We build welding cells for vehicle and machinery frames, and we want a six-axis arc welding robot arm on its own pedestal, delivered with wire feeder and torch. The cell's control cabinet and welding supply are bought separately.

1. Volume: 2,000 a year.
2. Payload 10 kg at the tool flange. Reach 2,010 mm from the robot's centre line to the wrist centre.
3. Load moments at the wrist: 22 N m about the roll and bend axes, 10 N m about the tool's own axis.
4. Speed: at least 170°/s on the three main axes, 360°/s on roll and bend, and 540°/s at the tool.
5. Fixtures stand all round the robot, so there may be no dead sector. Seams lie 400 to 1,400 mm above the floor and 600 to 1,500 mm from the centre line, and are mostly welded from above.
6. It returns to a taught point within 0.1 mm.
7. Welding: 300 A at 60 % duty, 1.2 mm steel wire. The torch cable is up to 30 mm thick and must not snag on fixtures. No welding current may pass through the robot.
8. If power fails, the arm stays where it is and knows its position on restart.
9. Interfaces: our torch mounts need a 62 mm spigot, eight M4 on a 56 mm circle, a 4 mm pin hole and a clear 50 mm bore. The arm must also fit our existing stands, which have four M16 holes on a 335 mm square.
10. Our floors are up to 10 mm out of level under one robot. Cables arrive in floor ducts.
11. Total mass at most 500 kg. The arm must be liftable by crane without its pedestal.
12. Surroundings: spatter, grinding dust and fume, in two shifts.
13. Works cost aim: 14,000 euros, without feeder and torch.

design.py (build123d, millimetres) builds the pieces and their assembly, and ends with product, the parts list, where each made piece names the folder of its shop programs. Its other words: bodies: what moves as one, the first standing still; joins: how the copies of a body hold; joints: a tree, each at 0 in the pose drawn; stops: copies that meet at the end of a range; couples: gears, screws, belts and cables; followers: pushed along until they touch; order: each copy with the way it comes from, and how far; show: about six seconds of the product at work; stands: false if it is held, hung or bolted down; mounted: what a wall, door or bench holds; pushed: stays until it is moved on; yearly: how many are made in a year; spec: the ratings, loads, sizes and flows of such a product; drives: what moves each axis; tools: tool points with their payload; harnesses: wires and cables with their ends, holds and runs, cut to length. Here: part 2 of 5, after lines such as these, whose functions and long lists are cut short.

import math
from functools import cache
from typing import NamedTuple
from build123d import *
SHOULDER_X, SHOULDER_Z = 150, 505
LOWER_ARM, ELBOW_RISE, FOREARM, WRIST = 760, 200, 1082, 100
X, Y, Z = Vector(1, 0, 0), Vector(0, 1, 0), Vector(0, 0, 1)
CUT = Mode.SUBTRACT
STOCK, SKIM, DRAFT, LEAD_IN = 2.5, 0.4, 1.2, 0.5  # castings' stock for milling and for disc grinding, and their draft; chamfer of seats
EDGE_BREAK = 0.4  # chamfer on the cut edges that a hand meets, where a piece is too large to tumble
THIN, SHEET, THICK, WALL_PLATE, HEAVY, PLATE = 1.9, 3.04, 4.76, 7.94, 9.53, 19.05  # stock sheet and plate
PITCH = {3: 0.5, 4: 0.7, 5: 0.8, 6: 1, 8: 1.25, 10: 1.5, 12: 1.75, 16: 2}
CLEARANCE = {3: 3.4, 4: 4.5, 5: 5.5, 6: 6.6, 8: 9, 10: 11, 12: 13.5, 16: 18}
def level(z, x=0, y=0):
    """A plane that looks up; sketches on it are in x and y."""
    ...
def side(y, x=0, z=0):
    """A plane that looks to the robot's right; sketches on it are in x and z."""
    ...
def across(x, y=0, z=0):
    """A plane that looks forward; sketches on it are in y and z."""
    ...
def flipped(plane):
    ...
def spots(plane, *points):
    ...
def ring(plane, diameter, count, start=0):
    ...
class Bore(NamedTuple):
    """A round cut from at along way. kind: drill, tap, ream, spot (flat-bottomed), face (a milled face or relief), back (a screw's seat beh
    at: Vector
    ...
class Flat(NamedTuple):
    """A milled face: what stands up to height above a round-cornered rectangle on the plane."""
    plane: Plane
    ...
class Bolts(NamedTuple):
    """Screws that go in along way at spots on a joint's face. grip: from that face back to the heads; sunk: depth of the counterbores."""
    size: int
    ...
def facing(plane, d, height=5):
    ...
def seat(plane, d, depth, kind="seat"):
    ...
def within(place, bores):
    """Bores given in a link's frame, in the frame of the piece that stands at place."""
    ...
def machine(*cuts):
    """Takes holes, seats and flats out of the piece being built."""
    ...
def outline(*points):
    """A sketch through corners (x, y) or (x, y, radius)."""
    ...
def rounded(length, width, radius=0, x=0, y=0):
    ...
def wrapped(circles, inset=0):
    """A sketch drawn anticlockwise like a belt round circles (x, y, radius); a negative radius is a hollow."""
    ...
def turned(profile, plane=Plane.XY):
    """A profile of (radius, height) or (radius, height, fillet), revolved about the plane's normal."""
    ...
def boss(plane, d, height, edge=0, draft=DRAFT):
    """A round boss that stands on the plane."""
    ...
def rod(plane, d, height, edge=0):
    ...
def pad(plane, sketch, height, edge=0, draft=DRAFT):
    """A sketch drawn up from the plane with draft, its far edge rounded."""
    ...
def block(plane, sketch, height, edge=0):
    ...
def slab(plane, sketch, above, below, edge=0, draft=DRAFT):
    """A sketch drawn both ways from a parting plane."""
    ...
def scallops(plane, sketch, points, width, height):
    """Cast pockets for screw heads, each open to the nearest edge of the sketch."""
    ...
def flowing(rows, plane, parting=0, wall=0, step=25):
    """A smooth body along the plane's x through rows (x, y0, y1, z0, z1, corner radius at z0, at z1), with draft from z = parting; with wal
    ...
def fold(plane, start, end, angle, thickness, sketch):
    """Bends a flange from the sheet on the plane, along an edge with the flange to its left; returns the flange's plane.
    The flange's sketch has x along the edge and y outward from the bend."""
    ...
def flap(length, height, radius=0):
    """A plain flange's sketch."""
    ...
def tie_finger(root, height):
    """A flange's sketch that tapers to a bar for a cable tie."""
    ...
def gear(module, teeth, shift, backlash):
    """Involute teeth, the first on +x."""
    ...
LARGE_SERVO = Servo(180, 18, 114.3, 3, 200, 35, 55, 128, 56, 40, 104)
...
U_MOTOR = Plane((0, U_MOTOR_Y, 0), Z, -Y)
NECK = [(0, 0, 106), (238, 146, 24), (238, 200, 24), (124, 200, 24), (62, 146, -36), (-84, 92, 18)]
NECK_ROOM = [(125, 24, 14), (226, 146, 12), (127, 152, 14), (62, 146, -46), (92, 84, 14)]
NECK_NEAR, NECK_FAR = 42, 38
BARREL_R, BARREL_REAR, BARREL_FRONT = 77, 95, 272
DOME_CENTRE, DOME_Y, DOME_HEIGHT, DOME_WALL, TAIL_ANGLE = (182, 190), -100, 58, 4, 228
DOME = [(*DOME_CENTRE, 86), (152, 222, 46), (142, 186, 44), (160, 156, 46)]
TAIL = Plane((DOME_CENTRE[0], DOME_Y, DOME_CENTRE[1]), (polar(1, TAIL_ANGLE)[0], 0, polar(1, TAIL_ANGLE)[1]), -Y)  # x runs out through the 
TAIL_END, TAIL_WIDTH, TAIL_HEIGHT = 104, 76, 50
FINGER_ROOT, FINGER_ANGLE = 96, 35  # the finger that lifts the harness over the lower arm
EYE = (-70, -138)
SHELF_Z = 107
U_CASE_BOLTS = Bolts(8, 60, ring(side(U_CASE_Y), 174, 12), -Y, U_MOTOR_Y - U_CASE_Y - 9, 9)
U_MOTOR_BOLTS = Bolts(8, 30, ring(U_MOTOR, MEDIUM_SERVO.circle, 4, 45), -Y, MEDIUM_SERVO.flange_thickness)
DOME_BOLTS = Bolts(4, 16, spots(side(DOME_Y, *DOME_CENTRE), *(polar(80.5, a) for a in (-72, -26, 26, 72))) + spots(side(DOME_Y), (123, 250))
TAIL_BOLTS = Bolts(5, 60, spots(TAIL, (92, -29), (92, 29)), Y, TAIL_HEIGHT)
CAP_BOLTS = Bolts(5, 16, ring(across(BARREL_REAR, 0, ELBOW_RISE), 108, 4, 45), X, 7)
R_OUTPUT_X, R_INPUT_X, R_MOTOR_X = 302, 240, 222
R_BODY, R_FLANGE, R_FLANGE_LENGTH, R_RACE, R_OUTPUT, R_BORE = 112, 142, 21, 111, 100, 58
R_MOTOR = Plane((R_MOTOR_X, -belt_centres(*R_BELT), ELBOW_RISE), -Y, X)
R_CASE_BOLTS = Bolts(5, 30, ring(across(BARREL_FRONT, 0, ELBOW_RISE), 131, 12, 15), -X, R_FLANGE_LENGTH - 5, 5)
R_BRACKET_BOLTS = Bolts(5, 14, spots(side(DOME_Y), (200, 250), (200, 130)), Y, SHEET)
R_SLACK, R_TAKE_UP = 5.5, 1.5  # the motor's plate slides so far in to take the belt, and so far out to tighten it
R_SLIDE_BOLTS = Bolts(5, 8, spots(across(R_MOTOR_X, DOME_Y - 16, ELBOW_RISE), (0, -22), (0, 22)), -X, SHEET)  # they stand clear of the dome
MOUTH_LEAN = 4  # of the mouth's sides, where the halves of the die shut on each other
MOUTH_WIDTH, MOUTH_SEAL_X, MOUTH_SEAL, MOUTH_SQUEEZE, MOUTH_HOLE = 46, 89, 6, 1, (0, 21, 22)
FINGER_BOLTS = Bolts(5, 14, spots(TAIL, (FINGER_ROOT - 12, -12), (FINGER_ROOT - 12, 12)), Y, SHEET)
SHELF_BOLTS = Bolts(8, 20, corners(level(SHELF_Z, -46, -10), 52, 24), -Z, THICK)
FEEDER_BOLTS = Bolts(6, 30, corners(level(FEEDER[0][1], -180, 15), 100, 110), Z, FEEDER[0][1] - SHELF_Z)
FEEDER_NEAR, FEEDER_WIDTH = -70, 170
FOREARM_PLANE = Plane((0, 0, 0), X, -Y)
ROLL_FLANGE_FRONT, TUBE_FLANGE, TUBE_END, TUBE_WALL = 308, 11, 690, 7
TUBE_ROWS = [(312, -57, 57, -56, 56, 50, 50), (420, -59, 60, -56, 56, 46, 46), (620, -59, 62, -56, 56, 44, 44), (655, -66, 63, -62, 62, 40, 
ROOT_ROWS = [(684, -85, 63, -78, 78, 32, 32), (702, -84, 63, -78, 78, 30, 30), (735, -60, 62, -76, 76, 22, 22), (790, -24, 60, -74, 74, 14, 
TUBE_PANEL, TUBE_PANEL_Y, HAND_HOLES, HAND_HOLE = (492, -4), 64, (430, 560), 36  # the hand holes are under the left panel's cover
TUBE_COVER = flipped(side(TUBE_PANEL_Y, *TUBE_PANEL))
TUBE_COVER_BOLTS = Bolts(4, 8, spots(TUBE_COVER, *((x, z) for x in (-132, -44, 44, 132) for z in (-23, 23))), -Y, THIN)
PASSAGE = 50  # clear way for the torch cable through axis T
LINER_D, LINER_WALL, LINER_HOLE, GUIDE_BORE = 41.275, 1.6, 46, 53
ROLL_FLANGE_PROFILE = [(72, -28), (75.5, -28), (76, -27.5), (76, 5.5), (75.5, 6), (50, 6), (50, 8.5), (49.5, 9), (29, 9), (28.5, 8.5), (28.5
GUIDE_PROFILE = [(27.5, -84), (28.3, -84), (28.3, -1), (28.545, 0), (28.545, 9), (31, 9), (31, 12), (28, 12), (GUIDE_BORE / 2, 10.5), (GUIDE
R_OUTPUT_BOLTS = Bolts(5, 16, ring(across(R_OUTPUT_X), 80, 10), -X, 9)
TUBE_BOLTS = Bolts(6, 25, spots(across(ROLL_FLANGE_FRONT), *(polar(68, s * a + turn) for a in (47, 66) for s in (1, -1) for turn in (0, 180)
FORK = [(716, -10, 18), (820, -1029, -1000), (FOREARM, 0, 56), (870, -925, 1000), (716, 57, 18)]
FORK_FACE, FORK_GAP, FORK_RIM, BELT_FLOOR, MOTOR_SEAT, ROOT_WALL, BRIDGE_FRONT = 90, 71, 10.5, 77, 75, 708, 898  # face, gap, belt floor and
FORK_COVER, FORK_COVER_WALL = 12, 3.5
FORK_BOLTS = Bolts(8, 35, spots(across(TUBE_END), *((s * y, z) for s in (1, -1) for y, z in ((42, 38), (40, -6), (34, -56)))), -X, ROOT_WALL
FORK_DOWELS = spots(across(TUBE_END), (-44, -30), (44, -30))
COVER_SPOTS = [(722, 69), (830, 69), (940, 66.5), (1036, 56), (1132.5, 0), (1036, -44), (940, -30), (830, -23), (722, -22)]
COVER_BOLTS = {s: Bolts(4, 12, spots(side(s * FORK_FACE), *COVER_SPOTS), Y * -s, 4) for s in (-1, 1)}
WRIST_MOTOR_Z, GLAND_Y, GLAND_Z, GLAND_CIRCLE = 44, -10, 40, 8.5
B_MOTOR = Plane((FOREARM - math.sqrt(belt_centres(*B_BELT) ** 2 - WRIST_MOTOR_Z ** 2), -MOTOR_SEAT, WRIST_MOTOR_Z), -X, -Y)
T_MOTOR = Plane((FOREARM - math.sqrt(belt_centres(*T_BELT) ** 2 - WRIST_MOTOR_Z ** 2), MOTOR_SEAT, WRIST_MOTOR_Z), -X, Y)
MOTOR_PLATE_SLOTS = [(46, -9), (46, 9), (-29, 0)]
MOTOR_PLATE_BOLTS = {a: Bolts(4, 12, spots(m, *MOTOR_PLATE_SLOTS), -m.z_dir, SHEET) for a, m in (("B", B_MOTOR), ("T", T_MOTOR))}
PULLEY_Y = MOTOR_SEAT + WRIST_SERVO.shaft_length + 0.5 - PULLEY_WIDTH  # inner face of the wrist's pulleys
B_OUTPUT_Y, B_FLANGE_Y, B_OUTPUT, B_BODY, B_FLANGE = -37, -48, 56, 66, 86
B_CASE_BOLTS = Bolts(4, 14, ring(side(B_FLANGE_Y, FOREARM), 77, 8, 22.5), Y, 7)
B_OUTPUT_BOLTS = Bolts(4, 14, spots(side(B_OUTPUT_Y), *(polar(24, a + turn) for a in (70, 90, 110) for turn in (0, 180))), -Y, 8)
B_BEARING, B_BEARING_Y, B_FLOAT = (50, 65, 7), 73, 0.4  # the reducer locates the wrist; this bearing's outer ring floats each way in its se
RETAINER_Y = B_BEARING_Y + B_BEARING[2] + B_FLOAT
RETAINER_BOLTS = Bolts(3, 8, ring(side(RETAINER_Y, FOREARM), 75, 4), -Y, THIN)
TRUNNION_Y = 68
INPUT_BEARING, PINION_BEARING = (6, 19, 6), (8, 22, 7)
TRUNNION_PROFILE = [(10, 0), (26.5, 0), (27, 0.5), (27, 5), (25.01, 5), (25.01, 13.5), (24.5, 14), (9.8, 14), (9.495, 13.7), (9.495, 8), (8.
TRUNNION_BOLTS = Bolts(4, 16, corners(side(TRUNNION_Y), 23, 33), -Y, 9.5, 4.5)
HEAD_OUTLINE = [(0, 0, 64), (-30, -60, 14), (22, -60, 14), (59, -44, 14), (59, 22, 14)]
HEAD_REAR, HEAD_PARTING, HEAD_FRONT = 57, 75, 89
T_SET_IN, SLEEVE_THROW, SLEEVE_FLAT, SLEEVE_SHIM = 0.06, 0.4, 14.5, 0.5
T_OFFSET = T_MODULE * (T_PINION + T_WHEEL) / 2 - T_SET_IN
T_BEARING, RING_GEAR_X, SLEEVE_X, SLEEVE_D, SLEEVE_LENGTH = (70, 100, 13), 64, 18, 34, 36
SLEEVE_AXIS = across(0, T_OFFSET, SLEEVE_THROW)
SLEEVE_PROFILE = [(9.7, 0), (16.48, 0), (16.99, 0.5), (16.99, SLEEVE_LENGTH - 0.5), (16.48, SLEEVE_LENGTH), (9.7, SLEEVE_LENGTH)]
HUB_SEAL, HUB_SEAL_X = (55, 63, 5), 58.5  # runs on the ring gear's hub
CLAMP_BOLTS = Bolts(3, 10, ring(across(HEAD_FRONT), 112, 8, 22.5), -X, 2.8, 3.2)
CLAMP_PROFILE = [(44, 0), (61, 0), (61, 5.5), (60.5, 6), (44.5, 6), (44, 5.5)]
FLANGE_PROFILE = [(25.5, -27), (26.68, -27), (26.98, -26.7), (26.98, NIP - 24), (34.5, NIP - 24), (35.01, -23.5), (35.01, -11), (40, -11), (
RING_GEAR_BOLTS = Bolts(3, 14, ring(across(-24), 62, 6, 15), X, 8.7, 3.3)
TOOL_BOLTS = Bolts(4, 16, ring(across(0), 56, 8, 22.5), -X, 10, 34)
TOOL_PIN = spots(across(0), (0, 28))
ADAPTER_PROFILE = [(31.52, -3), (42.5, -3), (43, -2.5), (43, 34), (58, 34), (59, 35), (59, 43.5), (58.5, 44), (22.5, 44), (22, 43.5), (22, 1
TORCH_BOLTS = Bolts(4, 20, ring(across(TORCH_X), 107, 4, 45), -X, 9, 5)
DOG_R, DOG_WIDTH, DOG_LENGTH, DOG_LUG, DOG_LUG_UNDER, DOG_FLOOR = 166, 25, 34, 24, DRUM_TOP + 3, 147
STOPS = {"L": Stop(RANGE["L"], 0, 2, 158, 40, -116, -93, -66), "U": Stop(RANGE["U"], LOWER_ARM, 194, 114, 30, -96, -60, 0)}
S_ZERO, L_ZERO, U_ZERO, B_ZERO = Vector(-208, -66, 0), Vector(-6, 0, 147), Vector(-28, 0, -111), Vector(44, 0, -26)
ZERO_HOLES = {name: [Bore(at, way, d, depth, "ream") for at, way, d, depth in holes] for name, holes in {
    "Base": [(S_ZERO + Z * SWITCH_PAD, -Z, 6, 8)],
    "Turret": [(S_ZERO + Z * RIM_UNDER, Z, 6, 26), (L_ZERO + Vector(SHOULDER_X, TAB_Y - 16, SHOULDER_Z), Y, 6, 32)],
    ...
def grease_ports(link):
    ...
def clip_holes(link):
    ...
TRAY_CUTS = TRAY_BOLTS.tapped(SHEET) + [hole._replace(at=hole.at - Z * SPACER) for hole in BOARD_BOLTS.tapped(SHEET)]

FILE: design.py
def make_board_tray():
    shelf, root, tip = level(TRAY_TOP - SHEET, 0, BOARD_AT.Y), BOX_REAR + 2 * SHEET, BOARD_AT.X + BOARD_SIZE[0] / 2 + 2
    with BuildPart() as tray:
        extrude(shelf * outline((root, -32), (tip, -32, 5), (tip, 32, 5), (root, 32)), SHEET)
        fold(shelf, (root, -32), (root, 32), 90, SHEET, flap(64, 21, 4))
        machine(*TRAY_CUTS)
    return tray.part


def make_encoder_board():
    with BuildPart() as board:
        with BuildSketch():
            Rectangle(*BOARD_SIZE)
            with GridLocations(*BOARD_HOLES, 2, 2):
                Circle(1.6, mode=CUT)
        extrude(amount=1.6)
    return board.part


def make_switch_cover():
    top, (x, y) = level(SWITCH_PAD + PILLAR, SWITCH_COVER_X), (size / 2 - 2 * THIN for size in SWITCH_COVER)
    with BuildPart() as cover:
        extrude(top * rounded(2 * x, 2 * y), THIN)
        fold(top, (-x, 1 - y), (-x, y - 1), -90, THIN, flap(2 * y - 2, PILLAR - 3))
        fold(top, (1 - x, y), (x, y), -90, THIN, flap(2 * x - 1, PILLAR - 3))
        fold(top, (x, -y), (1 - x, -y), -90, THIN, flap(2 * x - 1, PILLAR - 3))
        machine(*SWITCH_COVER_BOLTS.clear())
    return cover.part


S_TUBE_PLACE = Pos(0, 0, DECK_UNDER - 5)
S_TUBE_CUTS = within(S_TUBE_PLACE, S_TUBE_BOLTS.clear())


def make_cable_tube():
    with BuildPart() as tube:
        revolve(Plane.XZ * outline(*S_TUBE_PROFILE), Axis.Z)
        machine(*S_TUBE_CUTS)
    return tube.part


# ================================================================ turret
def tube_relief(wall=0):
    """The cheek gives way to the harness above the cable tube."""
    return turned([(0, S_TUBE_TOP), (41 + wall, S_TUBE_TOP), (6 + wall, 400), (0, 400)])


@cache
def cheek_room():
    with BuildPart() as room:
        half = (CHEEK_INNER - CHEEK_OUTER) / 2 - CHEEK_WALL
        add(slab(side((CHEEK_INNER + CHEEK_OUTER) / 2), wrapped(CHEEK, CHEEK_WALL), half, half, 5))
        add([rod(L_MOTOR, 2 * HUB_R - 6, 70), tube_relief(CHEEK_WALL)], mode=CUT)
        add([rod(side(CHEEK_INNER + 1, *at), CHEEK_WINDOW, 2 * CHEEK_WALL) for at in CHEEK_WINDOWS])
    return room.part


@cache
def turret_skin():
    with BuildPart() as cheek:
        add(slab(side(-40), wrapped(CHEEK), -40 - CHEEK_OUTER, 40 + CHEEK_INNER, 8))
        add([Pos(SHOULDER_X, 0, SHOULDER_Z) * lug for lug in STOPS["L"].lugs()])
        add(cheek_room(), mode=CUT)
        add(turned([(0, -STOCK), (HUB_R - 4, -STOCK, 3), (HUB_R - 2, 30), (HUB_R - 3, L_MOTOR_Y - L_CASE_Y + STOCK, 2), (0, L_MOTOR_Y - L_CASE_Y + STOCK)], L_MOTOR))
        add(turned([(0, -STOCK), (28, -STOCK), (28, 18), (88, 18, 3), (89, 34), (98, 34), (99, 80), (0, 80)], L_MOTOR), mode=CUT)
        add(pad(level(615, TAB_FRONT - 39, TAB_Y), rounded(86, 32, 5), TAB_TOP - 615 + STOCK))
        add(tube_relief(), mode=CUT)
    with BuildPart() as shroud:  # the front wall sweeps round under the shoulder motor
        loft([level(z) * outline((front - 14, -30), (front - 3, -30), (front + 2, (y - 30) / 2, 45), (x, y, 4), (x - 11, y - 3, 4), (front - 9, (y - 30) / 2, 35)) for z, front, x, y in SHROUD])
    with BuildPart() as skin:
        revolve(Plane.XZ * outline((0, S_CASE_Z - STOCK), (127, S_CASE_Z - STOCK), (129, TUB_UNDER, 6), (204, TUB_UNDER, 6), (208, RIM_UNDER), (RIM_R, RIM_UNDER, 2), (RIM_R - 0.5, 174, 6), (200, 190, 10), (0, 190)), Axis.Z)
        add(pad(level(RIM_UNDER + 2, RIM_R), outline((-14, -50), (-8, -50), (10, 0, 50), (-8, 50), (-14, 50)), 10))  # cam for the zone switch
        add(pad(flipped(level(DOG_LUG_UNDER + 16, DOG_R)), rounded(32, DOG_LUG, 3), 16))  # takes the stop dog along
        add(pad(level(176), wrapped(TUB), TUB_TOP - 176))
        add(pad(flipped(level(TUB_TOP)), wrapped([(x, -y, r) for x, y, r in TUB[::-1]], TUB_WALL + 1), TUB_TOP - TUB_FLOOR), mode=CUT)
        add(boss(level(180), 208, S_TUBE_TOP - 180, 10))  # over the centre gear
        add([pad(level(180, *S_MOTOR_XY), rounded(126, 136, 4, 0, 5), S_MOTOR_Z + STOCK - 180), boss(flipped(level(180, *S_MOTOR_XY)), 78, 20, 4)])  # swivel motor's seat
        for bolts, d in ((DECK_BOLTS, 17), (BRACKET_BOLTS, 28)):
            add([boss(level(180, p.X, p.Y), d, TUB_TOP - 180) for p in bolts.spots])
        add(boss(level(180, TROUGH_CLIP.origin.X + 10, TROUGH_CLIP.origin.Y), 42, TROUGH_CLIP.origin.Z - 180, 2))
        add(block(side(-170), outline((18, 262), (92, 262), (88, 312, 10), (28, 316, 6)), 9, 2))  # guard beside the harness
        add(cheek.part)
        add(shroud.part)
        add(pad(Plane(RAMP_CLIP.origin + Y * 55, RAMP_CLIP.x_dir, -Y), rounded(52, 26, 10, 13), 65).split(RAMP_CLIP, Keep.BOTTOM))
        add(turned([(0, 140), (97, 140), (96.5, 164), (94, 164), (93, S_ROOF - 2, 4), (35, S_ROOF - 2), (35, S_TUBE_TOP + 1), (0, S_TUBE_TOP + 1)]), mode=CUT)  # gear chamber
        add(turned([(0, 168), (30, 168, 4), (31, 208), (48, 214, 4), (49, 240), (0, 240)], level(0, *S_MOTOR_XY)), mode=CUT)  # pinion's well
    return skin.part


TAB_HOLE = Bore(Vector(163, TAB_Y - 18, 662), Y, 14, 36)
TUB_HOLES = [Bore(Vector(x, y, z), -Y, 8, 12, "tap", PITCH[8]) for x, y in ((-66, 185), (50, 189)) for z in (220, 254)]  # for the user's fittings
TURRET_DRAINS = [Bore(Vector(x, y, TUB_FLOOR + 1), -Z, 8, 14) for x, y in ((-168, 0), (152, 40), (-90, -140), (-84, 140))]
TURRET_CUTS = [
    facing(flipped(level(S_CASE_Z)), 270, 3), seat(flipped(level(S_CASE_Z)), S_CYCLOID.body + PILOT_PLAY, 13), seat(flipped(level(S_ROOF - 2)), 90, 11), seat(flipped(level(S_ROOF)), 76, 17, "face"),
    Flat(level(S_MOTOR_Z, *S_MOTOR_XY), 134, 134, 8, 3), seat(flipped(S_MOTOR), MEDIUM_SERVO.pilot, 5),
    facing(side(L_CASE_Y, SHOULDER_X, SHOULDER_Z), 256, 3), seat(side(L_CASE_Y, SHOULDER_X, SHOULDER_Z), L_CYCLOID.body + PILOT_PLAY, 44),
    seat(side(-36, SHOULDER_X, SHOULDER_Z), 196, 3, "face"), seat(side(-33, SHOULDER_X, SHOULDER_Z), L_CYCLOID.output + 2, 3, "face"),  # the step keeps the motor's screw holes blind
    facing(flipped(L_MOTOR), 246, 3), seat(flipped(L_MOTOR), LARGE_SERVO.pilot, 4), seat(flipped(L_MOTOR).offset(-4), 72, 9),
    Flat(level(TAB_TOP, TAB_FRONT - 39, TAB_Y), 160, 66, 31.5, 4), Flat(level(640, TAB_FRONT + 10, TAB_Y), 20, 60, 8, 44),
    *S_CASE_BOLTS.tapped(), *S_MOTOR_BOLTS.tapped(), *L_CASE_BOLTS.tapped(), *L_MOTOR_BOLTS.tapped(), *DECK_BOLTS.tapped(), *BRACKET_BOLTS.tapped(), *STOP_BOLTS.tapped(),
    *clip_holes("turret"), *grease_ports("turret"), TAB_HOLE, *TURRET_DRAINS, *TUB_HOLES, *ZERO_HOLES["Turret"],
]


def make_turret():
    with BuildPart() as turret:
        add(turret_skin())
        machine(*TURRET_CUTS)
    return turret.part


POST_HOLES = [Bore(p, -X, 6, SHEET) for p in spots(across(DECK_NOTCH_X + 6 + 2 * SHEET, DECK_TIE_Y, DECK_TIES[0]), (-8, 0), (8, 0))]  # for the lower cable tie


def make_deck_cover():
    deck, near, far = level(TUB_TOP), DECK_TIE_Y - POST / 2, DECK_TIE_Y + POST / 2
    with BuildPart() as cover:
        with BuildSketch(deck):
            add(wrapped(TUB, 2.5))
            add(outline((8, -200), (250, -200), (250, 220), (-54, 220), (-54, far + 4), (DECK_NOTCH_X, far + 4, 2), (DECK_NOTCH_X, near - 4, 2), (-54, near - 4), (-54, 38), (-34, 38, 6), (-34, -82, 5), (8, -82)), mode=CUT)
            add(rounded(12, POST, 0, DECK_NOTCH_X, DECK_TIE_Y))
        extrude(amount=SHEET)
        fold(deck, (8, -82), (8, -168), 72, SHEET, flap(86, 36, 5))  # ramp over the rising harness
        fold(deck, (DECK_NOTCH_X + 6, far), (DECK_NOTCH_X + 6, near), 90, SHEET, tie_finger(POST, 88))  # post for the motors' leads
        machine(*DECK_BOLTS.clear(), *BRACKET_BOLTS.clear(), *POST_HOLES)
    return cover.part


def make_lifting_bracket():
    """The folded robot hangs in a sling of three legs: two here, and the third in the turret's tab, above its centre of mass."""
    end = BRACKET_LENGTH
    with BuildPart() as bracket:
        extrude(BRACKET * outline((0, 0), (end, 0), (end, 66), (end - 30, 66, 8), (122, 28, 40), (56, 28, 30), (28, 80, 40), (22, 136, 8), (0, 136)), HEAVY)
        fold(BRACKET, (end - 12, 0), (24, 0), 90, HEAVY, flap(end - 36, 28, 10))
        near = fold(BRACKET, (0, 0), (0, 136), 50, HEAVY, outline((0, 0), (136, 0), (136, 34, 14), (44, 34, 8)))
        far = fold(BRACKET, (end, 66), (end, 0), 45, HEAVY, outline((0, 0), (66, 0), (66, 50, 8), (20, 88, 10), (-120, 88, 22), (-120, 40, 22), (-36, 40, 20)))
        add([rod(near.shift_origin(near.from_local_coords((112, 18))), SHACKLE_HOLE, HEAVY), rod(far.shift_origin(far.from_local_coords((-96, 64))), 20, HEAVY)], mode=CUT)  # for the slings
        machine(*BRACKET_BOLTS.clear())
    return bracket.part


STOP_TOP = 692  # its buffer is the rest of the folded forearm in transport
STOP_CUTS = [*STOP_BOLTS.clear(), Bore(Vector(TAB_FRONT + 12.7, TAB_Y, STOP_TOP), -Z, 6, 13, "tap", 1)]


def make_stop_block():
    with BuildPart() as stop:
        extrude(level(641, TAB_FRONT + 12.7, TAB_Y) * rounded(25.4, 25.4), STOP_TOP - 641)
        machine(*STOP_CUTS)
    return stop.part


S_GEAR_PLACE = Pos(0, 0, S_GEAR_Z) * Rot(0, 0, S_MOTOR_ANGLE)
S_GEAR_TIP, S_PINION_TIP = S_MODULE * (S_WHEEL / 2 + 1), S_MODULE * (S_PINION / 2 + 1)
S_GEAR_PROFILE = [(49.52, 0), (S_GEAR_TIP, 0), (S_GEAR_TIP, S_GEAR_WIDTH), (36.5, S_GEAR_WIDTH), (36.5, 2), (49.02, 2), (49.02, 0.5)]
S_GEAR_PULLERS = [Bore(p, -Z, 8, S_GEAR_WIDTH, "tap", PITCH[8]) for p in ring(level(S_GEAR_WIDTH), 136, 3, 30)]
S_GEAR_CUTS = within(S_GEAR_PLACE, S_GEAR_BOLTS.clear()) + S_GEAR_PULLERS
S_PINION_TEETH = (33, 52.5)  # from the motor's flange
S_PINION_PROFILE = [(11.51, 6), (17.5, 6), (18, 6.5), (18, S_PINION_TEETH[0]), (S_PINION_TIP, S_PINION_TEETH[0]), (S_PINION_TIP, S_PINION_TEETH[1]), (11.01, S_PINION_TEETH[1]), (11.01, 6.5)]
KEYS = {22: (6, 6, 32, 13.8), 35: (10, 8, 32, 20.8)}  # DIN 6885 by shaft: width, height, length, hub's keyway from the axis


def keyway(shaft, start, length):
    width, _, _, reach = KEYS[shaft]
    extrude(level(start) * rounded(reach, width, 0, reach / 2), length, mode=CUT)


def cut_teeth(module, teeth, start, end, shift=0, backlash=BACKLASH):
    with BuildSketch(level(start)) as gaps:
        Circle(module * (teeth / 2 + 3))
        add(gear(module, teeth, shift, backlash), mode=CUT)
    extrude(gaps.sketch, end - start, mode=CUT)


def make_centre_gear():
    with BuildPart() as wheel:
        revolve(Plane.XZ * outline(*S_GEAR_PROFILE), Axis.Z)
        cut_teeth(S_MODULE, S_WHEEL, 0, S_GEAR_WIDTH, backlash=S_BACKLASH)
        machine(*S_GEAR_CUTS)
    return wheel.part


def make_swivel_pinion():
    with BuildPart() as pinion:
        revolve(Plane.XZ * outline(*S_PINION_PROFILE), Axis.Z)
        cut_teeth(S_MODULE, S_PINION, *S_PINION_TEETH, backlash=S_BACKLASH)
        keyway(MEDIUM_SERVO.shaft, 0, 60)
    return pinion.part


# ================================================================ lower arm
def arm_end(row, way):
    """Half a hub: the end section, swung round the axis."""
    along, _, r, outer, inner, outer_edge, inner_edge = row
    lean = lambda y: r - abs(y - ARM_PARTING) * math.tan(math.radians(1.5 * DRAFT))
    section = level(along) * outline((0, outer), (lean(outer), outer, outer_edge), (r, ARM_PARTING), (lean(inner), inner, inner_edge), (0, inner))
    return Solid.revolve(section, 180, Axis((0, 0, along), Y * -way))


@cache
def lower_arm_skin():
    with BuildPart() as skin:
        add(flowing(ARM_ROWS, ARM_PLANE, ARM_PARTING, step=38))
        add([arm_end(ARM_ROWS[0], -1), arm_end(ARM_ROWS[-1], 1)])
        add(pad(side(-160, 0, ARM_PAD_Z), rounded(128, GUARD_LENGTH + 12, 10), -160 - ARM_PAD + STOCK, 2, 4))  # seat of the harness cover
        add([stop.striker() for stop in STOPS.values()])
    return skin.part


def arm_windows():
    return [boss(flipped(side(-140, 0, z)), ARM_WINDOW + 2, 70, 0, 2) for z in ARM_WINDOWS]


@cache
def lower_arm_room():
    with BuildPart() as room:
        add(flowing(ARM_ROWS[2:8], ARM_PLANE, ARM_PARTING, ARM_WALL, 38))
        add(arm_windows())
        add([rod(flipped(side(-190, p.X, p.Z)), 20, 18, 4) for p in GUARD_BOLTS.spots], mode=CUT)
        add([stop.web() for stop in STOPS.values()], mode=CUT)
    return room.part


ARM_DRAINS = [Bore(Vector(at), Y, 8, 76) for at in ((40, -184, 142), (-36, -184, 142), (10, -161, 660))]
ARM_HOLES = [Bore(Vector(x, y, z), -Y, 8, 11, "tap", PITCH[8]) for x in (-48, 48) for y, z in ((-110, 275), (-104, 525))]  # for the user's fittings
SCREW_MOUTHS, SCREW_MOUTH_D = [side(ARM_ROWS[0][3], p.X, p.Z) for p in L_OUTPUT_BOLTS.spots], L_OUTPUT_BOLTS.clear()[0].d
ARM_CUTS = [
    facing(flipped(side(ARM_HUB_FACE)), 256, 6), seat(flipped(side(ARM_HUB_FACE)), L_CYCLOID.body + 4, 13, "face"), seat(flipped(side(ARM_HUB_FACE - 13)), L_CYCLOID.output + PILOT_PLAY, ARM_HUB_FACE - 13 - L_OUTPUT_Y),
    facing(flipped(side(ARM_TOP_FACE, 0, LOWER_ARM)), 170, 4), seat(flipped(side(ARM_TOP_FACE, 0, LOWER_ARM)), U_CYCLOID.output + PILOT_PLAY, ARM_TOP_FACE - U_OUTPUT_Y),
    Flat(side(ARM_PAD, 0, ARM_PAD_Z), 160, 230, 31.5, 4.5),
    *L_OUTPUT_BOLTS.clear(), *U_OUTPUT_BOLTS.tapped(), *GUARD_BOLTS.tapped(), *ARM_DRAINS, *grease_ports("lower arm"),
    *ARM_HOLES, *STOPS["L"].holes(), *STOPS["U"].holes(), *ZERO_HOLES["Lower arm"],
]


def make_lower_arm():
    with BuildPart() as arm:
        add(lower_arm_skin())
        add(lower_arm_room(), mode=CUT)
        add([boss(mouth.offset(-EDGE_BREAK - 1), SCREW_MOUTH_D - 2, 2.3, 0, -45) for mouth in SCREW_MOUTHS], mode=CUT)  # breaks the counterbores' edges
        machine(*ARM_CUTS)
    return arm.part


def tie_slots(plane, places, thickness):
    """Pairs of slots with a bridge between them for a cable tie."""
    extrude([plane * rounded(5, 12, 2, x, z) for z in places for x in (-8, 8)], thickness, mode=CUT)


def make_harness_cover():
    top, x, z = side(HOSE_PLATE_Y + SHEET, 0, ARM_PAD_Z), GUARD_WIDTH / 2 - 2 * SHEET, GUARD_LENGTH / 2
    wall = GUARD_HEIGHT - 4 * SHEET
    with BuildPart() as cover:
        extrude(top * rounded(2 * x, GUARD_LENGTH), SHEET)
        for s in (1, -1):
            leg = fold(top, (s * x, s * z), (s * x, -s * z), -90, SHEET, flap(GUARD_LENGTH, wall))
            fold(leg, (0, wall), (GUARD_LENGTH, wall), 90, SHEET, flap(GUARD_LENGTH, 27, 6))
        tie_slots(side(HOSE_PLATE_Y + SHEET), HARNESS_TIES, SHEET)
        machine(*GUARD_BOLTS.clear(), *CLINCH_HOLES)
    return cover.part


def make_hose_plate():
    plane = side(HOSE_PLATE_Y)
    with BuildPart() as plate:
        extrude(plane * rounded(76, 274, 6, 0, 367), SHEET)
        tie_slots(plane, HOSE_TIES, SHEET)
        extrude([plane * rounded(26, 16, 3, 0, z) for z in HARNESS_TIES], SHEET, mode=CUT)  # clears the harness's ties
        machine(*HOSE_PLATE_BOLTS.clear())
    return plate.part


# ================================================================ elbow
ROLL_AXIS = across(0, 0, ELBOW_RISE)
BARREL_PADS, BARREL_PAD_Z = (146, 232), ELBOW_RISE + BARREL_R + 1
BARREL_HOLES = [Bore(Vector(x, y, BARREL_PAD_Z), -Z, 6, 8, "tap", PITCH[6]) for x in BARREL_PADS for y in (-24, 24)]  # for the user's fittings
BARREL_RING = 250  # rear face of the ring that seats the roll reducer
U_LEAD_HOLE, U_LEAD_D, NECK_WALL = (152, 98), 46, 9  # the elbow motor's leads leave here


@cache
def elbow_skin():
    rise = STOCK - DOME_Y
    with BuildPart() as skin:
        add(slab(side(0), wrapped(NECK), NECK_NEAR, NECK_FAR, 13))
        add(turned([(0, BARREL_REAR - 1.5), (BARREL_R - 8, BARREL_REAR - 1.5, 6), (BARREL_R - 2, 130, 60), (BARREL_R, 200, 200), (BARREL_R - 1, BARREL_FRONT + 1.5), (0, BARREL_FRONT + 8)], ROLL_AXIS))
        add(pad(side(0), wrapped(DOME, -2), rise))
        add(pad(side(0), wrapped(DOME, -2), 30, 24).mirror(side(0)))
        add(pad(TAIL.offset(DOME_Y), rounded(70, TAIL_WIDTH + 4, 10, TAIL_END - 33), rise))
        add(slab(side(0), wrapped([(*EYE, 19), (-40, -80, 26)]), 9, 9, 3))  # lifting eye
        add(STOPS["U"].lugs())
        add(pad(side(0), wrapped([(U_ZERO.X, U_ZERO.Z, 10), (-22, -88, 16)]), NECK_NEAR, 2))
        add([slab(side(0), rounded(20, 18, 3, x, BARREL_PAD_Z - 9), 34, 34, 2) for x in BARREL_PADS])
        add(boss(side(NECK_FAR + 1), 197, NECK_FAR + 1 - U_MOTOR_Y - STOCK, 3, 2), mode=CUT)  # the motor sits in a well
        add(boss(flipped(side(-NECK_NEAR - 1)), U_CYCLOID.output + 2, 28, 3, 2), mode=CUT)  # the reducer's pocket is cast
        add(rod(flipped(ROLL_AXIS.offset(BARREL_REAR - SKIM)), 138, 14), mode=CUT)  # for the rear cap
    return skin.part

@cache
def elbow_room():
    with BuildPart() as room:
        add(turned([(0, 85), (31, 85), (31, 111), (62, 111, 6), (68, 140), (68, BARREL_RING, 6), (53, BARREL_RING), (53, 282), (0, 282)], ROLL_AXIS))
        add(slab(side(0), wrapped(NECK_ROOM), NECK_NEAR - NECK_WALL, NECK_FAR - NECK_WALL, 6))
        add(block(side(-22), wrapped(DOME, 12), 84).split(across(BARREL_RING - 1), Keep.BOTTOM))  # leaves a pad, through which the ring is fed from the dome's rim
        add(rod(flipped(side(0, *U_LEAD_HOLE)), U_LEAD_D, NECK_FAR + 2))
        add([block(side(-72, p.X, p.Z), rounded(24, 44, 11, 0, math.copysign(11, p.Z - ELBOW_RISE)), 40) for p in R_BRACKET_BOLTS.spots], mode=CUT)  # lugs for the roll motor
    return room.part


EYE_HOLE = Bore(Vector(EYE[0], -10, EYE[1]), Y, 14, 20)
ELBOW_TOOLING = [Bore(Vector(x, -NECK_NEAR, z), Y, 8.5, NECK_NEAR + NECK_FAR) for x, z in ((-83, 64), (58, 88))]  # hold it on the mill
CAP_SEAT = [Flat(flipped(across(BARREL_REAR, 0, ELBOW_RISE + z)), width, height, 0, 1) for z, width, height in ((-56, 48, 14), (-48.5, 76, 16), (7.5, 128, 112))]  # ground
ELBOW_CUTS = [
    facing(side(U_CASE_Y), U_CYCLOID.flange + 4, 6), seat(side(U_CASE_Y), U_CYCLOID.body + PILOT_PLAY, 20), seat(side(U_CASE_Y + 20), U_CYCLOID.output + 6, 4.5, "face"), seat(side(U_CASE_Y + 24.5), 52, 15, "face"),
    facing(flipped(U_MOTOR), 189, 4), seat(flipped(U_MOTOR), MEDIUM_SERVO.pilot, 5), seat(flipped(U_MOTOR).offset(-5), 62, 9),
    facing(side(DOME_Y, 176, 184), 240, 3), Flat(level(SHELF_Z, -66), 146, 110, 31.5, 4),
    facing(ROLL_AXIS.offset(BARREL_FRONT), 164), seat(ROLL_AXIS.offset(BARREL_FRONT), R_BODY + PILOT_PLAY, 28),
    *CAP_SEAT, *ELBOW_TOOLING,
    *U_CASE_BOLTS.clear(), *U_MOTOR_BOLTS.tapped(), *DOME_BOLTS.tapped(), *TAIL_BOLTS.tapped(), *CAP_BOLTS.tapped(), *R_CASE_BOLTS.tapped(17), *R_BRACKET_BOLTS.tapped(), *FINGER_BOLTS.tapped(), *SHELF_BOLTS.tapped(),
    *grease_ports("elbow"), EYE_HOLE, *BARREL_HOLES, *ZERO_HOLES["Elbow housing"],
]


def make_elbow_housing():
    with BuildPart() as housing:
        add(elbow_skin())
        add(elbow_room(), mode=CUT)
        machine(*ELBOW_CUTS)
    return housing.part


@cache
def dome_body(wall=0):
    """The domed cover's outside, or with wall the room under it."""
    slope = [(0, 0), (15, 2), (30, 8), (44, 19), (DOME_HEIGHT - wall, 37 - 1.6 * wall)]  # height, inset
    with BuildPart() as dome:
        loft([side(DOME_Y - height) * wrapped(DOME, inset + wall * (1 + height / 90)) for height, inset in slope])
        if wall:
            add(pad(TAIL, rounded(90, MOUTH_WIDTH, 8, TAIL_END - 25), TAIL_HEIGHT - wall, 6, MOUTH_LEAN))
            add([boss(side(DOME_Y, p.X, p.Z), 16, 50, 0, -2) for p in DOME_BOLTS.spots], mode=CUT)
        else:
            add(pad(TAIL, rounded(76, TAIL_WIDTH, 9, TAIL_END - 38), TAIL_HEIGHT, 3, 2))
            add(scallops(side(DOME_Y - DOME_BOLTS.grip), wrapped(DOME), [(p.X, p.Z) for p in DOME_BOLTS.spots], 9, 40), mode=CUT)
    return dome.part


DOME_CUTS = DOME_BOLTS.clear() + TAIL_BOLTS.clear()


def make_domed_cover():
    with BuildPart() as cover:
        add(dome_body())
        add(dome_body(DOME_WALL), mode=CUT)
        machine(*DOME_CUTS)
    return cover.part


MOUTH_SEAL_PLACE = TAIL.location * across(MOUTH_SEAL_X).location


def mouth_seal_corners():
    foot, top = MOUTH_WIDTH / 2 + MOUTH_SQUEEZE, TAIL_HEIGHT - DOME_WALL + MOUTH_SQUEEZE
    head = round(foot - (top - SHEET) * math.tan(math.radians(MOUTH_LEAN)), 1)
    return [(-foot, SHEET, 0.5), (foot, SHEET, 0.5), (head, top, 6), (-head, top, 6)]


def make_mouth_seal():
    """Shuts the domed cover's mouth round the harness."""
    with BuildPart() as seal:
        with BuildSketch():
            add(outline(*mouth_seal_corners()))
            with Locations(MOUTH_HOLE[:2]):
                Circle(MOUTH_HOLE[2] / 2, mode=CUT)
        extrude(amount=MOUTH_SEAL)
    return seal.part


CAP_PLACE = flipped(ROLL_AXIS.offset(BARREL_REAR)).location
CAP_CUTS = within(CAP_PLACE, CAP_BOLTS.clear())
CAP_OUTSIDE = [(62, 0), (61.7, CAP_BOLTS.grip, 2), (47, CAP_BOLTS.grip, 2), (45, 68, 8), (LINER_D / 2 + 0.1, 68)]
CAP_INSIDE = [(LINER_D / 2 + 0.4, 54), (25.5, 54), (26, 63), (40, 63, 4), (42, 0)]


def make_rear_cap():
    with BuildPart() as cap:
        revolve(Plane.XZ * outline(*CAP_OUTSIDE, *CAP_INSIDE), Axis.Z)
        machine(*CAP_CUTS)
    return cap.part


LINER_FROM, LINER_TO = BARREL_REAR - CAP_OUTSIDE[-1][1], ROOT_WALL


def make_torch_liner():
    with BuildPart() as liner:
        with BuildSketch(ROLL_AXIS.offset(LINER_FROM)):
            Circle(LINER_D / 2)
            Circle(LINER_D / 2 - LINER_WALL, mode=CUT)
        extrude(amount=LINER_TO - LINER_FROM)
    return liner.part


R_BRACKET_CUTS = R_SLIDE_BOLTS.tapped(SHEET)


def make_roll_motor_bracket():
    # the motor's plate slides on its flange, and its two fingers carry the harness
    foot, edge, half = side(DOME_Y), R_MOTOR_X - 2 * SHEET, MOUTH_WIDTH / 2 - 0.5
    finger = [(p.X, p.Z) for p in spots(TAIL, (70, -2), (77, -half), (FINGER_ROOT, -half), (FINGER_ROOT, half), (70, half))]
    with BuildPart() as bracket:
        extrude(foot * outline((188, 258, 4), (188, 135), *finger, (207, 123, 4), (edge, 160), (edge, 240), (208, 258, 4)), SHEET)
        fold(foot, (edge, ELBOW_RISE + 34), (edge, ELBOW_RISE - 34), 90, SHEET, flap(68, 20, 5))
        fold(foot, (188, 141), (188, 164), -90, SHEET, tie_finger(23, 58))
        fold(TAIL, (FINGER_ROOT, 19), (FINGER_ROOT, -19), FINGER_ANGLE, SHEET, tie_finger(38, 46))
        machine(*R_BRACKET_BOLTS.clear(), *FINGER_BOLTS.clear(), *R_BRACKET_CUTS)
    return bracket.part


def make_roll_motor_plate():
    # its slots tighten the belt
    slots = [R_MOTOR.to_local_coords(p) + X * (R_SLACK - R_TAKE_UP) / 2 for p in R_SLIDE_BOLTS.spots]
    with BuildPart() as plate:
        with BuildSketch():
            add(rounded(94, 66, 5, 15))
            Circle(ROLL_SERVO.pilot / 2 + 0.15, mode=CUT)
            with PolarLocations(ROLL_SERVO.circle / 2, 4, 45):
                Circle(CLEARANCE[4] / 2, mode=CUT)
            with Locations(*slots):
                SlotCenterToCenter(R_SLACK + R_TAKE_UP, CLEARANCE[5], mode=CUT)
        extrude(amount=SHEET)
    return plate.part


def make_feeder_bracket():
    shelf, edge = level(SHELF_Z), FEEDER_NEAR + 2 * THICK
    with BuildPart() as bracket:
        extrude(shelf * outline((-286, edge), (-96, edge), (-84, -36), (2, -36, 6), (2, 34, 6), (-50, 34), (-100, 92, 10), (-286, 92, 10)), THICK)
        fold(shelf, (-116, edge), (-286, edge), -90, THICK, outline((0, 0), (170, 0), (170, 30, 10), (132, 92, 10), (90, 128, 8), (40, 126, 3), (126, 22, 4), (0, 22, 4)))  # rib and hose guard
        machine(*SHELF_BOLTS.clear(), *FEEDER_BOLTS.clear())
    return bracket.part


# ================================================================ forearm
ROLL_FLANGE_PLACE = across(R_OUTPUT_X).location
ROLL_FLANGE_CUTS = within(ROLL_FLANGE_PLACE, R_OUTPUT_BOLTS.clear() + TUBE_BOLTS.tapped(14) + ZERO_HOLES["Roll flange"])


def make_roll_flange():
    with BuildPart() as flange:
        revolve(Plane.XZ * outline(*ROLL_FLANGE_PROFILE), Axis.Z)
        machine(*ROLL_FLANGE_CUTS)
    return flange.part


def make_guide_tube():
    with BuildPart() as tube:
        revolve(Plane.XZ * outline(*GUIDE_PROFILE), Axis.Z)
    return tube.part


def stock_end(x):
    """What lies beyond the drafted stock on an end face at x."""
    return block(level(-120), outline((x + 4, 0), (x + 1, 120), (x + 30, 120), (x + 30, -120), (x + 1, -120)), 240)


@cache
def tube_skin():
    with BuildPart() as skin:
        add(flowing(TUBE_ROWS, FOREARM_PLANE, step=16))
        add(stock_end(TUBE_END), mode=CUT)
        add(turned([(0, -4), (74.8, -1.5), (74.8, TUBE_FLANGE + 1, 2), (60, TUBE_FLANGE + 2, 4), (52, TUBE_FLANGE + 16), (0, TUBE_FLANGE + 16)], across(ROLL_FLANGE_FRONT)))
        add(slab(side(0), rounded(336, 80, 32, *TUBE_PANEL), TUBE_PANEL_Y, TUBE_PANEL_Y, 6, 4))  # flat side panels
        add(slab(side(0), outline((314, -75), (334, -77, 20), (440, -54), (314, -50)), 18, 18, 0, 6))  # gusset under the root
        add(slab(side(0), outline((466, 54), (486, 65, 10), (672, 64, 6), (682, 54)), 22, 22, 0, 6))  # pad on top
    return skin.part


def hand_holes():
    return [boss(flipped(side(50, x, TUBE_PANEL[1])), HAND_HOLE + 1, 26, 0, 2) for x in HAND_HOLES]


@cache
def tube_room():
    with BuildPart() as room:
        add(flowing([(330, *TUBE_ROWS[0][1:]), *TUBE_ROWS[1:3], (660, *TUBE_ROWS[3][1:])], FOREARM_PLANE, wall=TUBE_WALL, step=22))
        add(slab(side(0), rounded(320, 64, 25, *TUBE_PANEL), TUBE_PANEL_Y - TUBE_WALL, TUBE_PANEL_Y - TUBE_WALL, 4, 4))  # behind the side panels
        add(slab(side(0), outline((470, 47), (490, 58, 6), (656, 57, 6), (668, 47)), 15, 15, 0, 6))  # keeps the wall even under the pad on top
        add(hand_holes())
        add(rod(across(ROLL_FLANGE_FRONT - 8), 93, 36))
        add(block(across(650), rounded(54, 82, 20, 0, 13), 48))
    return room.part


TUBE_CUTS = [
    facing(flipped(across(ROLL_FLANGE_FRONT)), 164), seat(flipped(across(ROLL_FLANGE_FRONT)), R_OUTPUT + 0.04, 4), facing(across(TUBE_END, 0, -11), 210),
    *[Bore(Vector(p.X + TUBE_FLANGE, 1.28 * p.Y, 1.28 * p.Z), X, 50, 4, "back") for p in TUBE_BOLTS.spots],
    *TUBE_BOLTS.clear(), *FORK_BOLTS.tapped(), *TUBE_COVER_BOLTS.tapped(), *[Bore(p, -X, 6, 10, "ream") for p in FORK_DOWELS],
]


def make_forearm_tube():
    with BuildPart() as tube:
        add(tube_skin())
        add(tube_room(), mode=CUT)
        machine(*TUBE_CUTS)
    return tube.part


def make_tube_cover():
    with BuildPart() as cover:
        extrude(TUBE_COVER * rounded(320, 64, 26), THIN)
        machine(*TUBE_COVER_BOLTS.clear())
    return cover.part


@cache
def fork_skin():
    half = FORK_FACE + STOCK
    with BuildPart() as skin:
        add(slab(side(0), wrapped(FORK, -2), half, half))
        add(flowing(ROOT_ROWS, FOREARM_PLANE, step=13))
        split(bisect_by=across(TUBE_END - STOCK))
        channel = pad(side(half), wrapped(FORK, FORK_RIM), half - BELT_FLOOR, 2, 2)  # a belt runs in each prong
        add([channel, channel.mirror(side(0))], mode=CUT)
        add(boss(flipped(side(BELT_FLOOR - 1, FOREARM)), 85, 6))
        add(boss(flipped(side(-BELT_FLOOR - 1, FOREARM)), B_FLANGE - 3, BELT_FLOOR + B_FLANGE_Y - 1, 2), mode=CUT)
    return skin.part


def torch_way(wall=0):
    r, end = LINER_HOLE / 2 + wall, ROOT_WALL + 26
    return turned([(0, TUBE_END - 4), (r, TUBE_END - 4), (r, ROOT_WALL + 2), (13 + wall, end), (0, end)], across(0))


@cache
def fork_room():
    """Between the prongs, under the bridge, and the motors' bay."""
    with BuildPart() as room:
        extrude(level(-100) * outline((BRIDGE_FRONT, -FORK_GAP, 24), (1160, -FORK_GAP), (1160, FORK_GAP), (BRIDGE_FRONT, FORK_GAP, 24)), 190)
        add(boss(flipped(side(-FORK_GAP - 1, FOREARM)), 108, FORK_GAP - 39.5, 5), mode=CUT)  # houses the bend reducer
        extrude(side(64) * rounded(BRIDGE_FRONT - 8 - ROOT_WALL, 48, 5, (BRIDGE_FRONT - 8 + ROOT_WALL) / 2, WRIST_MOTOR_Z + 1), 128)
        add(torch_way(6), mode=CUT)  # a hump in the bay's floor
        extrude(across(ROOT_WALL) * outline((-54, -100), (54, -100), (52, 15, 14), (-52, 15, 14)), BRIDGE_FRONT - ROOT_WALL + 30)
        for motor in (B_MOTOR, T_MOTOR):
            extrude(motor.offset(-14) * rounded(56, 42, 3, 6), 20)
        extrude(side(BELT_FLOOR + 4) * rounded(84, 38, 6, 758, WRIST_MOTOR_Z), 20)  # hand hole for the plugs
        add(torch_way())
    return room.part


FORK_ACCESS = [Vector(BRIDGE_FRONT, p.Y, p.Z) for p in FORK_BOLTS.spots if p.Z > 20]  # a driver reaches the upper screws here
FORK_TOOLING = [Bore(Vector(x, s * BELT_FLOOR, -5), Y * -s, 8, 26) for s in (1, -1) for x in (790, 1005)]  # hold it on the mill and are plugged
FORK_CUTS = [
    *[Flat(plane, 500, 170, 31.5, 3) for plane in (side(-FORK_FACE, 918, 10), flipped(side(FORK_FACE, 918, 10)))],
    facing(flipped(across(TUBE_END, 0, -11)), 210),
    *[Flat(motor.shift_origin(motor.from_local_coords((6, 0))), 104, 44, 5, 17) for motor in (B_MOTOR, T_MOTOR)],
    seat(side(-BELT_FLOOR - 1, FOREARM), B_FLANGE + 2, BELT_FLOOR + 1 + B_FLANGE_Y, "face"), seat(side(B_FLANGE_Y, FOREARM), B_BODY, 9),
    facing(flipped(side(RETAINER_Y, FOREARM)), 88, 14), seat(flipped(side(RETAINER_Y, FOREARM)), B_BEARING[1] + PILOT_PLAY, B_BEARING[2] + 2 * B_FLOAT), seat(flipped(side(B_BEARING_Y - B_FLOAT, FOREARM)), 60, 3, "face"), *ZERO_HOLES["Fork"],
    *FORK_TOOLING, *FORK_BOLTS.clear(), *[Bore(p, X, 6.03, 8, "ream") for p in FORK_DOWELS], Bore(Vector(TUBE_END, GLAND_Y, GLAND_Z), X, 20, ROOT_WALL - TUBE_END, "tap", 1.5), *[Bore(p, -X, 14, 9) for p in FORK_ACCESS],
    *[hole for bolts in COVER_BOLTS.values() for hole in bolts.tapped()], *[hole for bolts in MOTOR_PLATE_BOLTS.values() for hole in bolts.tapped()], *B_CASE_BOLTS.tapped(), *RETAINER_BOLTS.tapped(RETAINER_Y - FORK_GAP),
]


def make_fork():
    with BuildPart() as fork:
        add(fork_skin())
        add(fork_room(), mode=CUT)
        machine(*FORK_CUTS)
    return fork.part


@cache
def fork_cover_body(wall=0):
    """The right cover's outside, or with wall the room under it."""
    with BuildPart() as cover:
        add(pad(side(-FORK_FACE), wrapped(FORK, wall), FORK_COVER - wall, 5 - wall, 6))
        if wall:
            add([boss(side(-FORK_FACE, x, z), 14.5, FORK_COVER, 0, -3) for x, z in COVER_SPOTS], mode=CUT)
        else:
            add(scallops(side(-FORK_FACE - COVER_BOLTS[-1].grip), wrapped(FORK), COVER_SPOTS, 8, FORK_COVER), mode=CUT)
    return cover.part


def make_right_fork_cover():
    with BuildPart() as cover:
        add(fork_cover_body())
        add(fork_cover_body(FORK_COVER_WALL), mode=CUT)
        machine(*COVER_BOLTS[-1].clear())
    return cover.part


def make_left_fork_cover():
    with BuildPart() as cover:
        add(make_right_fork_cover())
        mirror(about=Plane.XZ, mode=Mode.REPLACE)
    return cover.part


def make_motor_plate():
    # its slots tighten the belt
    with BuildPart() as plate:
        with BuildSketch():
            add(rounded(97, 43, 5, 6))
            Circle(WRIST_SERVO.pilot / 2 + 0.15, mode=CUT)
            with PolarLocations(WRIST_SERVO.circle / 2, 4, 45):
                Circle(CLEARANCE[4] / 2, mode=CUT)
            with Locations(*MOTOR_PLATE_SLOTS):
                SlotOverall(9.5, CLEARANCE[4], mode=CUT)
        extrude(amount=SHEET)
    return plate.part


def make_bearing_retainer():
    with BuildPart() as retainer:
        with BuildSketch(flipped(side(RETAINER_Y, FOREARM))):
            Circle(42.5)
            Circle(31, mode=CUT)
        extrude(amount=THIN)
        machine(*RETAINER_BOLTS.clear())
    return retainer.part


# ================================================================ wrist
def wrist_cheek(profile, y0, y1):
    """A cheek of this side view, between y0 and y1 at the head."""
    with BuildPart() as cheek:
        extrude(side(y1 + 1) * outline(*profile), y1 - y0 + 2)
        add(pad(flipped(across(HEAD_PARTING)), rounded(y1 - y0, 160, 0, (y0 + y1) / 2), 120), mode=Mode.INTERSECT)
    return cheek.part


@cache
def wrist_skin():
    with BuildPart() as skin:
        add(slab(across(HEAD_PARTING), wrapped(HEAD_OUTLINE), HEAD_FRONT + STOCK - HEAD_PARTING, HEAD_PARTING - HEAD_REAR, 4))
        add(boss(flipped(across(HEAD_REAR + 1)), HUB_SEAL[1] + 10, 4, 2))  # behind the seal
        add(wrist_cheek([(HEAD_PARTING, 48), (50, 47, 20), (-34, 26, 28), (-34, -26, 28), (34, -58, 20), (HEAD_PARTING, -60)], -42, -25))
        add(wrist_cheek([(HEAD_PARTING, 33), (-35, 30, 12), (-35, -28, 12), (34, -52, 20), (HEAD_PARTING, -54)], 25, 72.5))
    return skin.part


SLEEVE_SCREWS = [Bore(Vector(SLEEVE_X + SLEEVE_LENGTH / 2, T_OFFSET + y, 32.5), -Z, 5, 18, "tap", PITCH[5]) for y in (-6, 6)]
B_ACCESS = [Bore(Vector(p.X, TRUNNION_Y, p.Z), -Y, 5, 43) for p in B_OUTPUT_BOLTS.spots]  # a driver reaches the reducer's screws here; the trunnion covers them
WRIST_CUTS = [
    facing(across(HEAD_FRONT - NIP), 190, 3), seat(across(HEAD_FRONT), T_BEARING[1], T_BEARING[2]), seat(across(HEAD_FRONT - T_BEARING[2]), 90, 12.5, "face"),
    seat(across(HUB_SEAL_X + HUB_SEAL[2]), *HUB_SEAL[1:]), seat(across(HUB_SEAL_X), HUB_SEAL[0] + 1, 2.5, "face"), seat(across(HUB_SEAL_X - 2.5), PASSAGE, 3, "face"),
    Flat(flipped(side(TRUNNION_Y + 1, 28, -10)), 170, 140, 31.5), seat(flipped(side(TRUNNION_Y + 1)), 54.04, 1, "face"), seat(flipped(side(TRUNNION_Y)), 22, 12, "face"),
    facing(side(B_OUTPUT_Y - 1.5), 112, 4), seat(side(B_OUTPUT_Y - 1.5), B_OUTPUT, 1.5), Flat(flipped(across(26, -19)), 20, 130, 8, 62),
    facing(flipped(across(-33, T_OFFSET)), 80, 3), seat(flipped(SLEEVE_AXIS.offset(-33)), SLEEVE_D, 33 + SLEEVE_X + SLEEVE_LENGTH + SLEEVE_SHIM), Bore(Vector(SLEEVE_X + SLEEVE_LENGTH + SLEEVE_SHIM, T_OFFSET, 0), X, 15.5, 20, "spot"),
    *[Bore(p, Y, CLEARANCE[B_OUTPUT_BOLTS.size], B_OUTPUT_BOLTS.grip) for p in B_OUTPUT_BOLTS.spots], *TRUNNION_BOLTS.tapped(), *CLAMP_BOLTS.tapped(),
    *SLEEVE_SCREWS, *B_ACCESS, *grease_ports("wrist"), *ZERO_HOLES["Wrist body"],
]


def make_wrist_body():
    with BuildPart() as body:
        add(wrist_skin())
        machine(*WRIST_CUTS)
    return body.part


TRUNNION_PLACE = flipped(side(TRUNNION_Y)).location
TRUNNION_CUTS = within(TRUNNION_PLACE, TRUNNION_BOLTS.clear())


def make_trunnion():
    with BuildPart() as trunnion:
        revolve(Plane.XZ * outline(*TRUNNION_PROFILE), Axis.Z)
        machine(*TRUNNION_CUTS)
    return trunnion.part


def shaft_flat(d, end):
    """The flat under a pulley; its end is the pulley's shoulder."""
    return Flat(level(end + 0.5 - PULLEY_WIDTH, d / 2 - SHAFT_FLAT + 6), 12, 30, 5, PULLEY_WIDTH)


def end_bolt(size, length, end, grip):
    """The screw in the end of a shaft that lies along z."""
    return Bolts(size, length, [Z * end], -Z, grip)


def pulley_bolt(end):
    return end_bolt(3, 8, end, 1.5)


def cross_hole(teeth, apex, length):
    """For the pin through a bevel gear and its shaft, along the x of the plane at the gear's apex."""
    d, _, height, _ = CROSS_PINS[teeth]
    return Bore(apex.from_local_coords((length / 2, 0, height)), -apex.x_dir, d, length)


INPUT_END = PULLEY_Y + PULLEY_WIDTH - 0.5  # the twist input shaft counts from the wrist centre
INPUT_PROFILE = [(0, 59), (2.7, 59), (3.002, 59.3), (3.002, 82), (4, 82), (4, INPUT_END - 0.3), (3.7, INPUT_END), (0, INPUT_END)]  # seat 6 k5
INPUT_CUTS = [shaft_flat(8, INPUT_END), *pulley_bolt(INPUT_END).tapped(), cross_hole(BEVEL_PINION, level(T_OFFSET), 7)]


def make_twist_input_shaft():
    with BuildPart() as shaft:
        revolve(Plane.XZ * outline(*INPUT_PROFILE), Axis.Z)
        machine(*INPUT_CUTS)
    return shaft.part


T_PINION_TIP, T_WHEEL_TIP, T_PINION_TEETH = T_MODULE * (T_PINION / 2 + 1 + T_SHIFT), T_MODULE * (T_WHEEL / 2 + 1 - T_SHIFT), (63, 73.5)
T_PINION_PROFILE = [(0, 6), (3.7, 6), (4.002, 6.3), (4.002, SLEEVE_X + SLEEVE_LENGTH), (4.9, SLEEVE_X + SLEEVE_LENGTH), (4.9, T_PINION_TEETH[0]), (T_PINION_TIP, T_PINION_TEETH[0]), (T_PINION_TIP, T_PINION_TEETH[1]), (0, T_PINION_TEETH[1])]  # seat 8 k5
T_PINION_TURN = Rot(0, 0, 180 / T_PINION)  # a gap faces the ring gear
T_PINION_CUTS = within(T_PINION_TURN, [cross_hole(BEVEL_WHEEL, Plane.XY, 9)])


def make_twist_pinion_shaft():
    with BuildPart() as shaft:
        revolve(Plane.XZ * outline(*T_PINION_PROFILE), Axis.Z)
        cut_teeth(T_MODULE, T_PINION, *T_PINION_TEETH, T_SHIFT)
        machine(*T_PINION_CUTS)
    return shaft.part


SLEEVE_CUTS = [*[seat(end, PINION_BEARING[1] - 0.01, PINION_BEARING[2]) for end in (flipped(level(0, 0, -SLEEVE_THROW)), level(SLEEVE_LENGTH, 0, -SLEEVE_THROW))],  # seats 22 M6
               Flat(flipped(side(SLEEVE_FLAT, 0, SLEEVE_LENGTH / 2)), 34, 12, 5, 3)]


def make_pinion_sleeve():
    with BuildPart() as sleeve:
        revolve(Plane.XZ * outline(*SLEEVE_PROFILE), Axis.Z)
        machine(*SLEEVE_CUTS)
    return sleeve.part


RING_GEAR_PLACE, RING_GEAR_WIDTH = across(RING_GEAR_X - WRIST).location, 9
RING_GEAR_PROFILE = [(25.5, -7), (HUB_SEAL[0] / 2 - 0.6, -7), (HUB_SEAL[0] / 2, -5.5), (HUB_SEAL[0] / 2, 0), (T_WHEEL_TIP, 0), (T_WHEEL_TIP, RING_GEAR_WIDTH), (39.5, RING_GEAR_WIDTH), (39.5, 12), (27.3, 12), (27, 11.7), (27, 8.5), (PASSAGE / 2, 8.5), (PASSAGE / 2, -6.5)]
RING_GEAR_CUTS = within(RING_GEAR_PLACE, RING_GEAR_BOLTS.clear())


def make_ring_gear():
    with BuildPart() as wheel:
        revolve(Plane.XZ * outline(*RING_GEAR_PROFILE), Axis.Z)
        cut_teeth(T_MODULE, T_WHEEL, 0, RING_GEAR_WIDTH, -T_SHIFT)
        machine(*RING_GEAR_CUTS)
    return wheel.part


FLANGE_PLACE = across(0).location
FLANGE_CUTS = within(FLANGE_PLACE, [*RING_GEAR_BOLTS.tapped(), *TOOL_BOLTS.tapped(), Bore(TOOL_PIN[0], -X, 4, 6, "ream")])


def make_tool_flange():
    with BuildPart() as flange:
        revolve(Plane.XZ * outline(*FLANGE_PROFILE), Axis.Z)
        machine(*FLANGE_CUTS)
    return flange.part


CLAMP_PLACE = across(HEAD_FRONT).location
CLAMP_CUTS = within(CLAMP_PLACE, CLAMP_BOLTS.clear())


def make_clamp_ring():
    with BuildPart() as clamp:
        revolve(Plane.XZ * outline(*CLAMP_PROFILE), Axis.Z)
        machine(*CLAMP_CUTS)
    return clamp.part


ADAPTER_CUTS = within(FLANGE_PLACE, [*TOOL_BOLTS.clear(), *TORCH_BOLTS.tapped(10), Bore(TOOL_PIN[0], X, 4.03, 5, "ream")])


def make_torch_adapter():
    """Insulates the torch from the robot: no screw or pin reaches from the one to the other."""
    with BuildPart() as adapter:
        revolve(Plane.XZ * outline(*ADAPTER_PROFILE), Axis.Z)
        machine(*ADAPTER_CUTS)
    return adapter.part


# ================================================================ bought: motors
def is_large(motor):
    return motor.shaft in KEYS


def shaft_bolt(motor, grip=None, length=None):
    return end_bolt(8 if motor is LARGE_SERVO else 6, length or 20, motor.shaft_length, grip or 0) if is_large(motor) else pulley_bolt(motor.shaft_length)


def servo_sockets(motor):
    """The mouths of the power and the encoder socket, in the motor's frame."""
    half, rear = motor.flange / 2, -motor.stator - motor.brake
    if is_large(motor):
        return Plane((half + 17, -14 * motor.hand, 22 - motor.stator), X, Y * motor.hand), Plane((motor.encoder_d / 2 + 12, -4 * motor.hand, rear - 19), X, Y * motor.hand)
    if motor is ROLL_SERVO:
        return Plane((half + 5, -8, 12 + rear), Z, Y), Plane((motor.encoder_d / 2 + 6, -8, rear - 9), Z, Y)
    return Plane((half + 5, -8, rear + 12), Y, Z), Plane((half + 5, 8, rear - 4), Y, Z)


def servo_threads(motor):
    return [] if is_large(motor) else Bolts(4, 5, ring(Plane.XY, motor.circle, 4, 45), -Z, 0).tapped()


def servo_section(motor, start, length):
    """A length of the frame: eight-sided and ribbed on the large motors, square on the small ones."""
    with BuildSketch(level(-start)) as section:
        if is_large(motor):
            RegularPolygon(motor.flange / 2 - 5, 8, major_radius=False, rotation=22.5)
            with PolarLocations(motor.flange / 2 - 4, 4):
                with GridLocations(1, 0.075 * motor.flange, 1, 5):
                    Rectangle(8, 4)
        else:
            RectangleRounded(motor.flange, motor.flange, 0.2 * motor.flange)
    extrude(section.sketch, -length)


def servo_socket(motor, mouth, d):
    if is_large(motor):
        add(rod(flipped(mouth), d, 30, 3))
        extrude(flipped(mouth).offset(8) * rounded(24, d - 4, 2, -14), 20)
    else:
        extrude(flipped(mouth) * rounded(13, 11, 1), 12)
        extrude(Plane(mouth.origin - mouth.z_dir * 6, mouth.x_dir, -X) * rounded(8, 10), 12)


def servo_stator(motor):
    with BuildPart() as stator:
        extrude(level(-motor.flange_thickness) * rounded(motor.flange, motor.flange, 0.07 * motor.flange), motor.flange_thickness)
        add(rod(Plane.XY, motor.pilot, motor.pilot_height, 0.5))
        servo_section(motor, motor.flange_thickness, motor.stator - motor.flange_thickness)
        if is_large(motor):
            servo_socket(motor, servo_sockets(motor)[0], 26)
            machine(*Bolts(12 if motor is LARGE_SERVO else 8, 0, ring(Plane.XY, motor.circle, 4, 45), Z, motor.flange_thickness).clear())
        machine(*servo_threads(motor))
        add(rod(level(8 - motor.stator), 0.55 * motor.flange + 1, motor.stator - 22), mode=CUT)  # air gap
        Hole(motor.shaft / 2 + 0.04)
    return stator.part
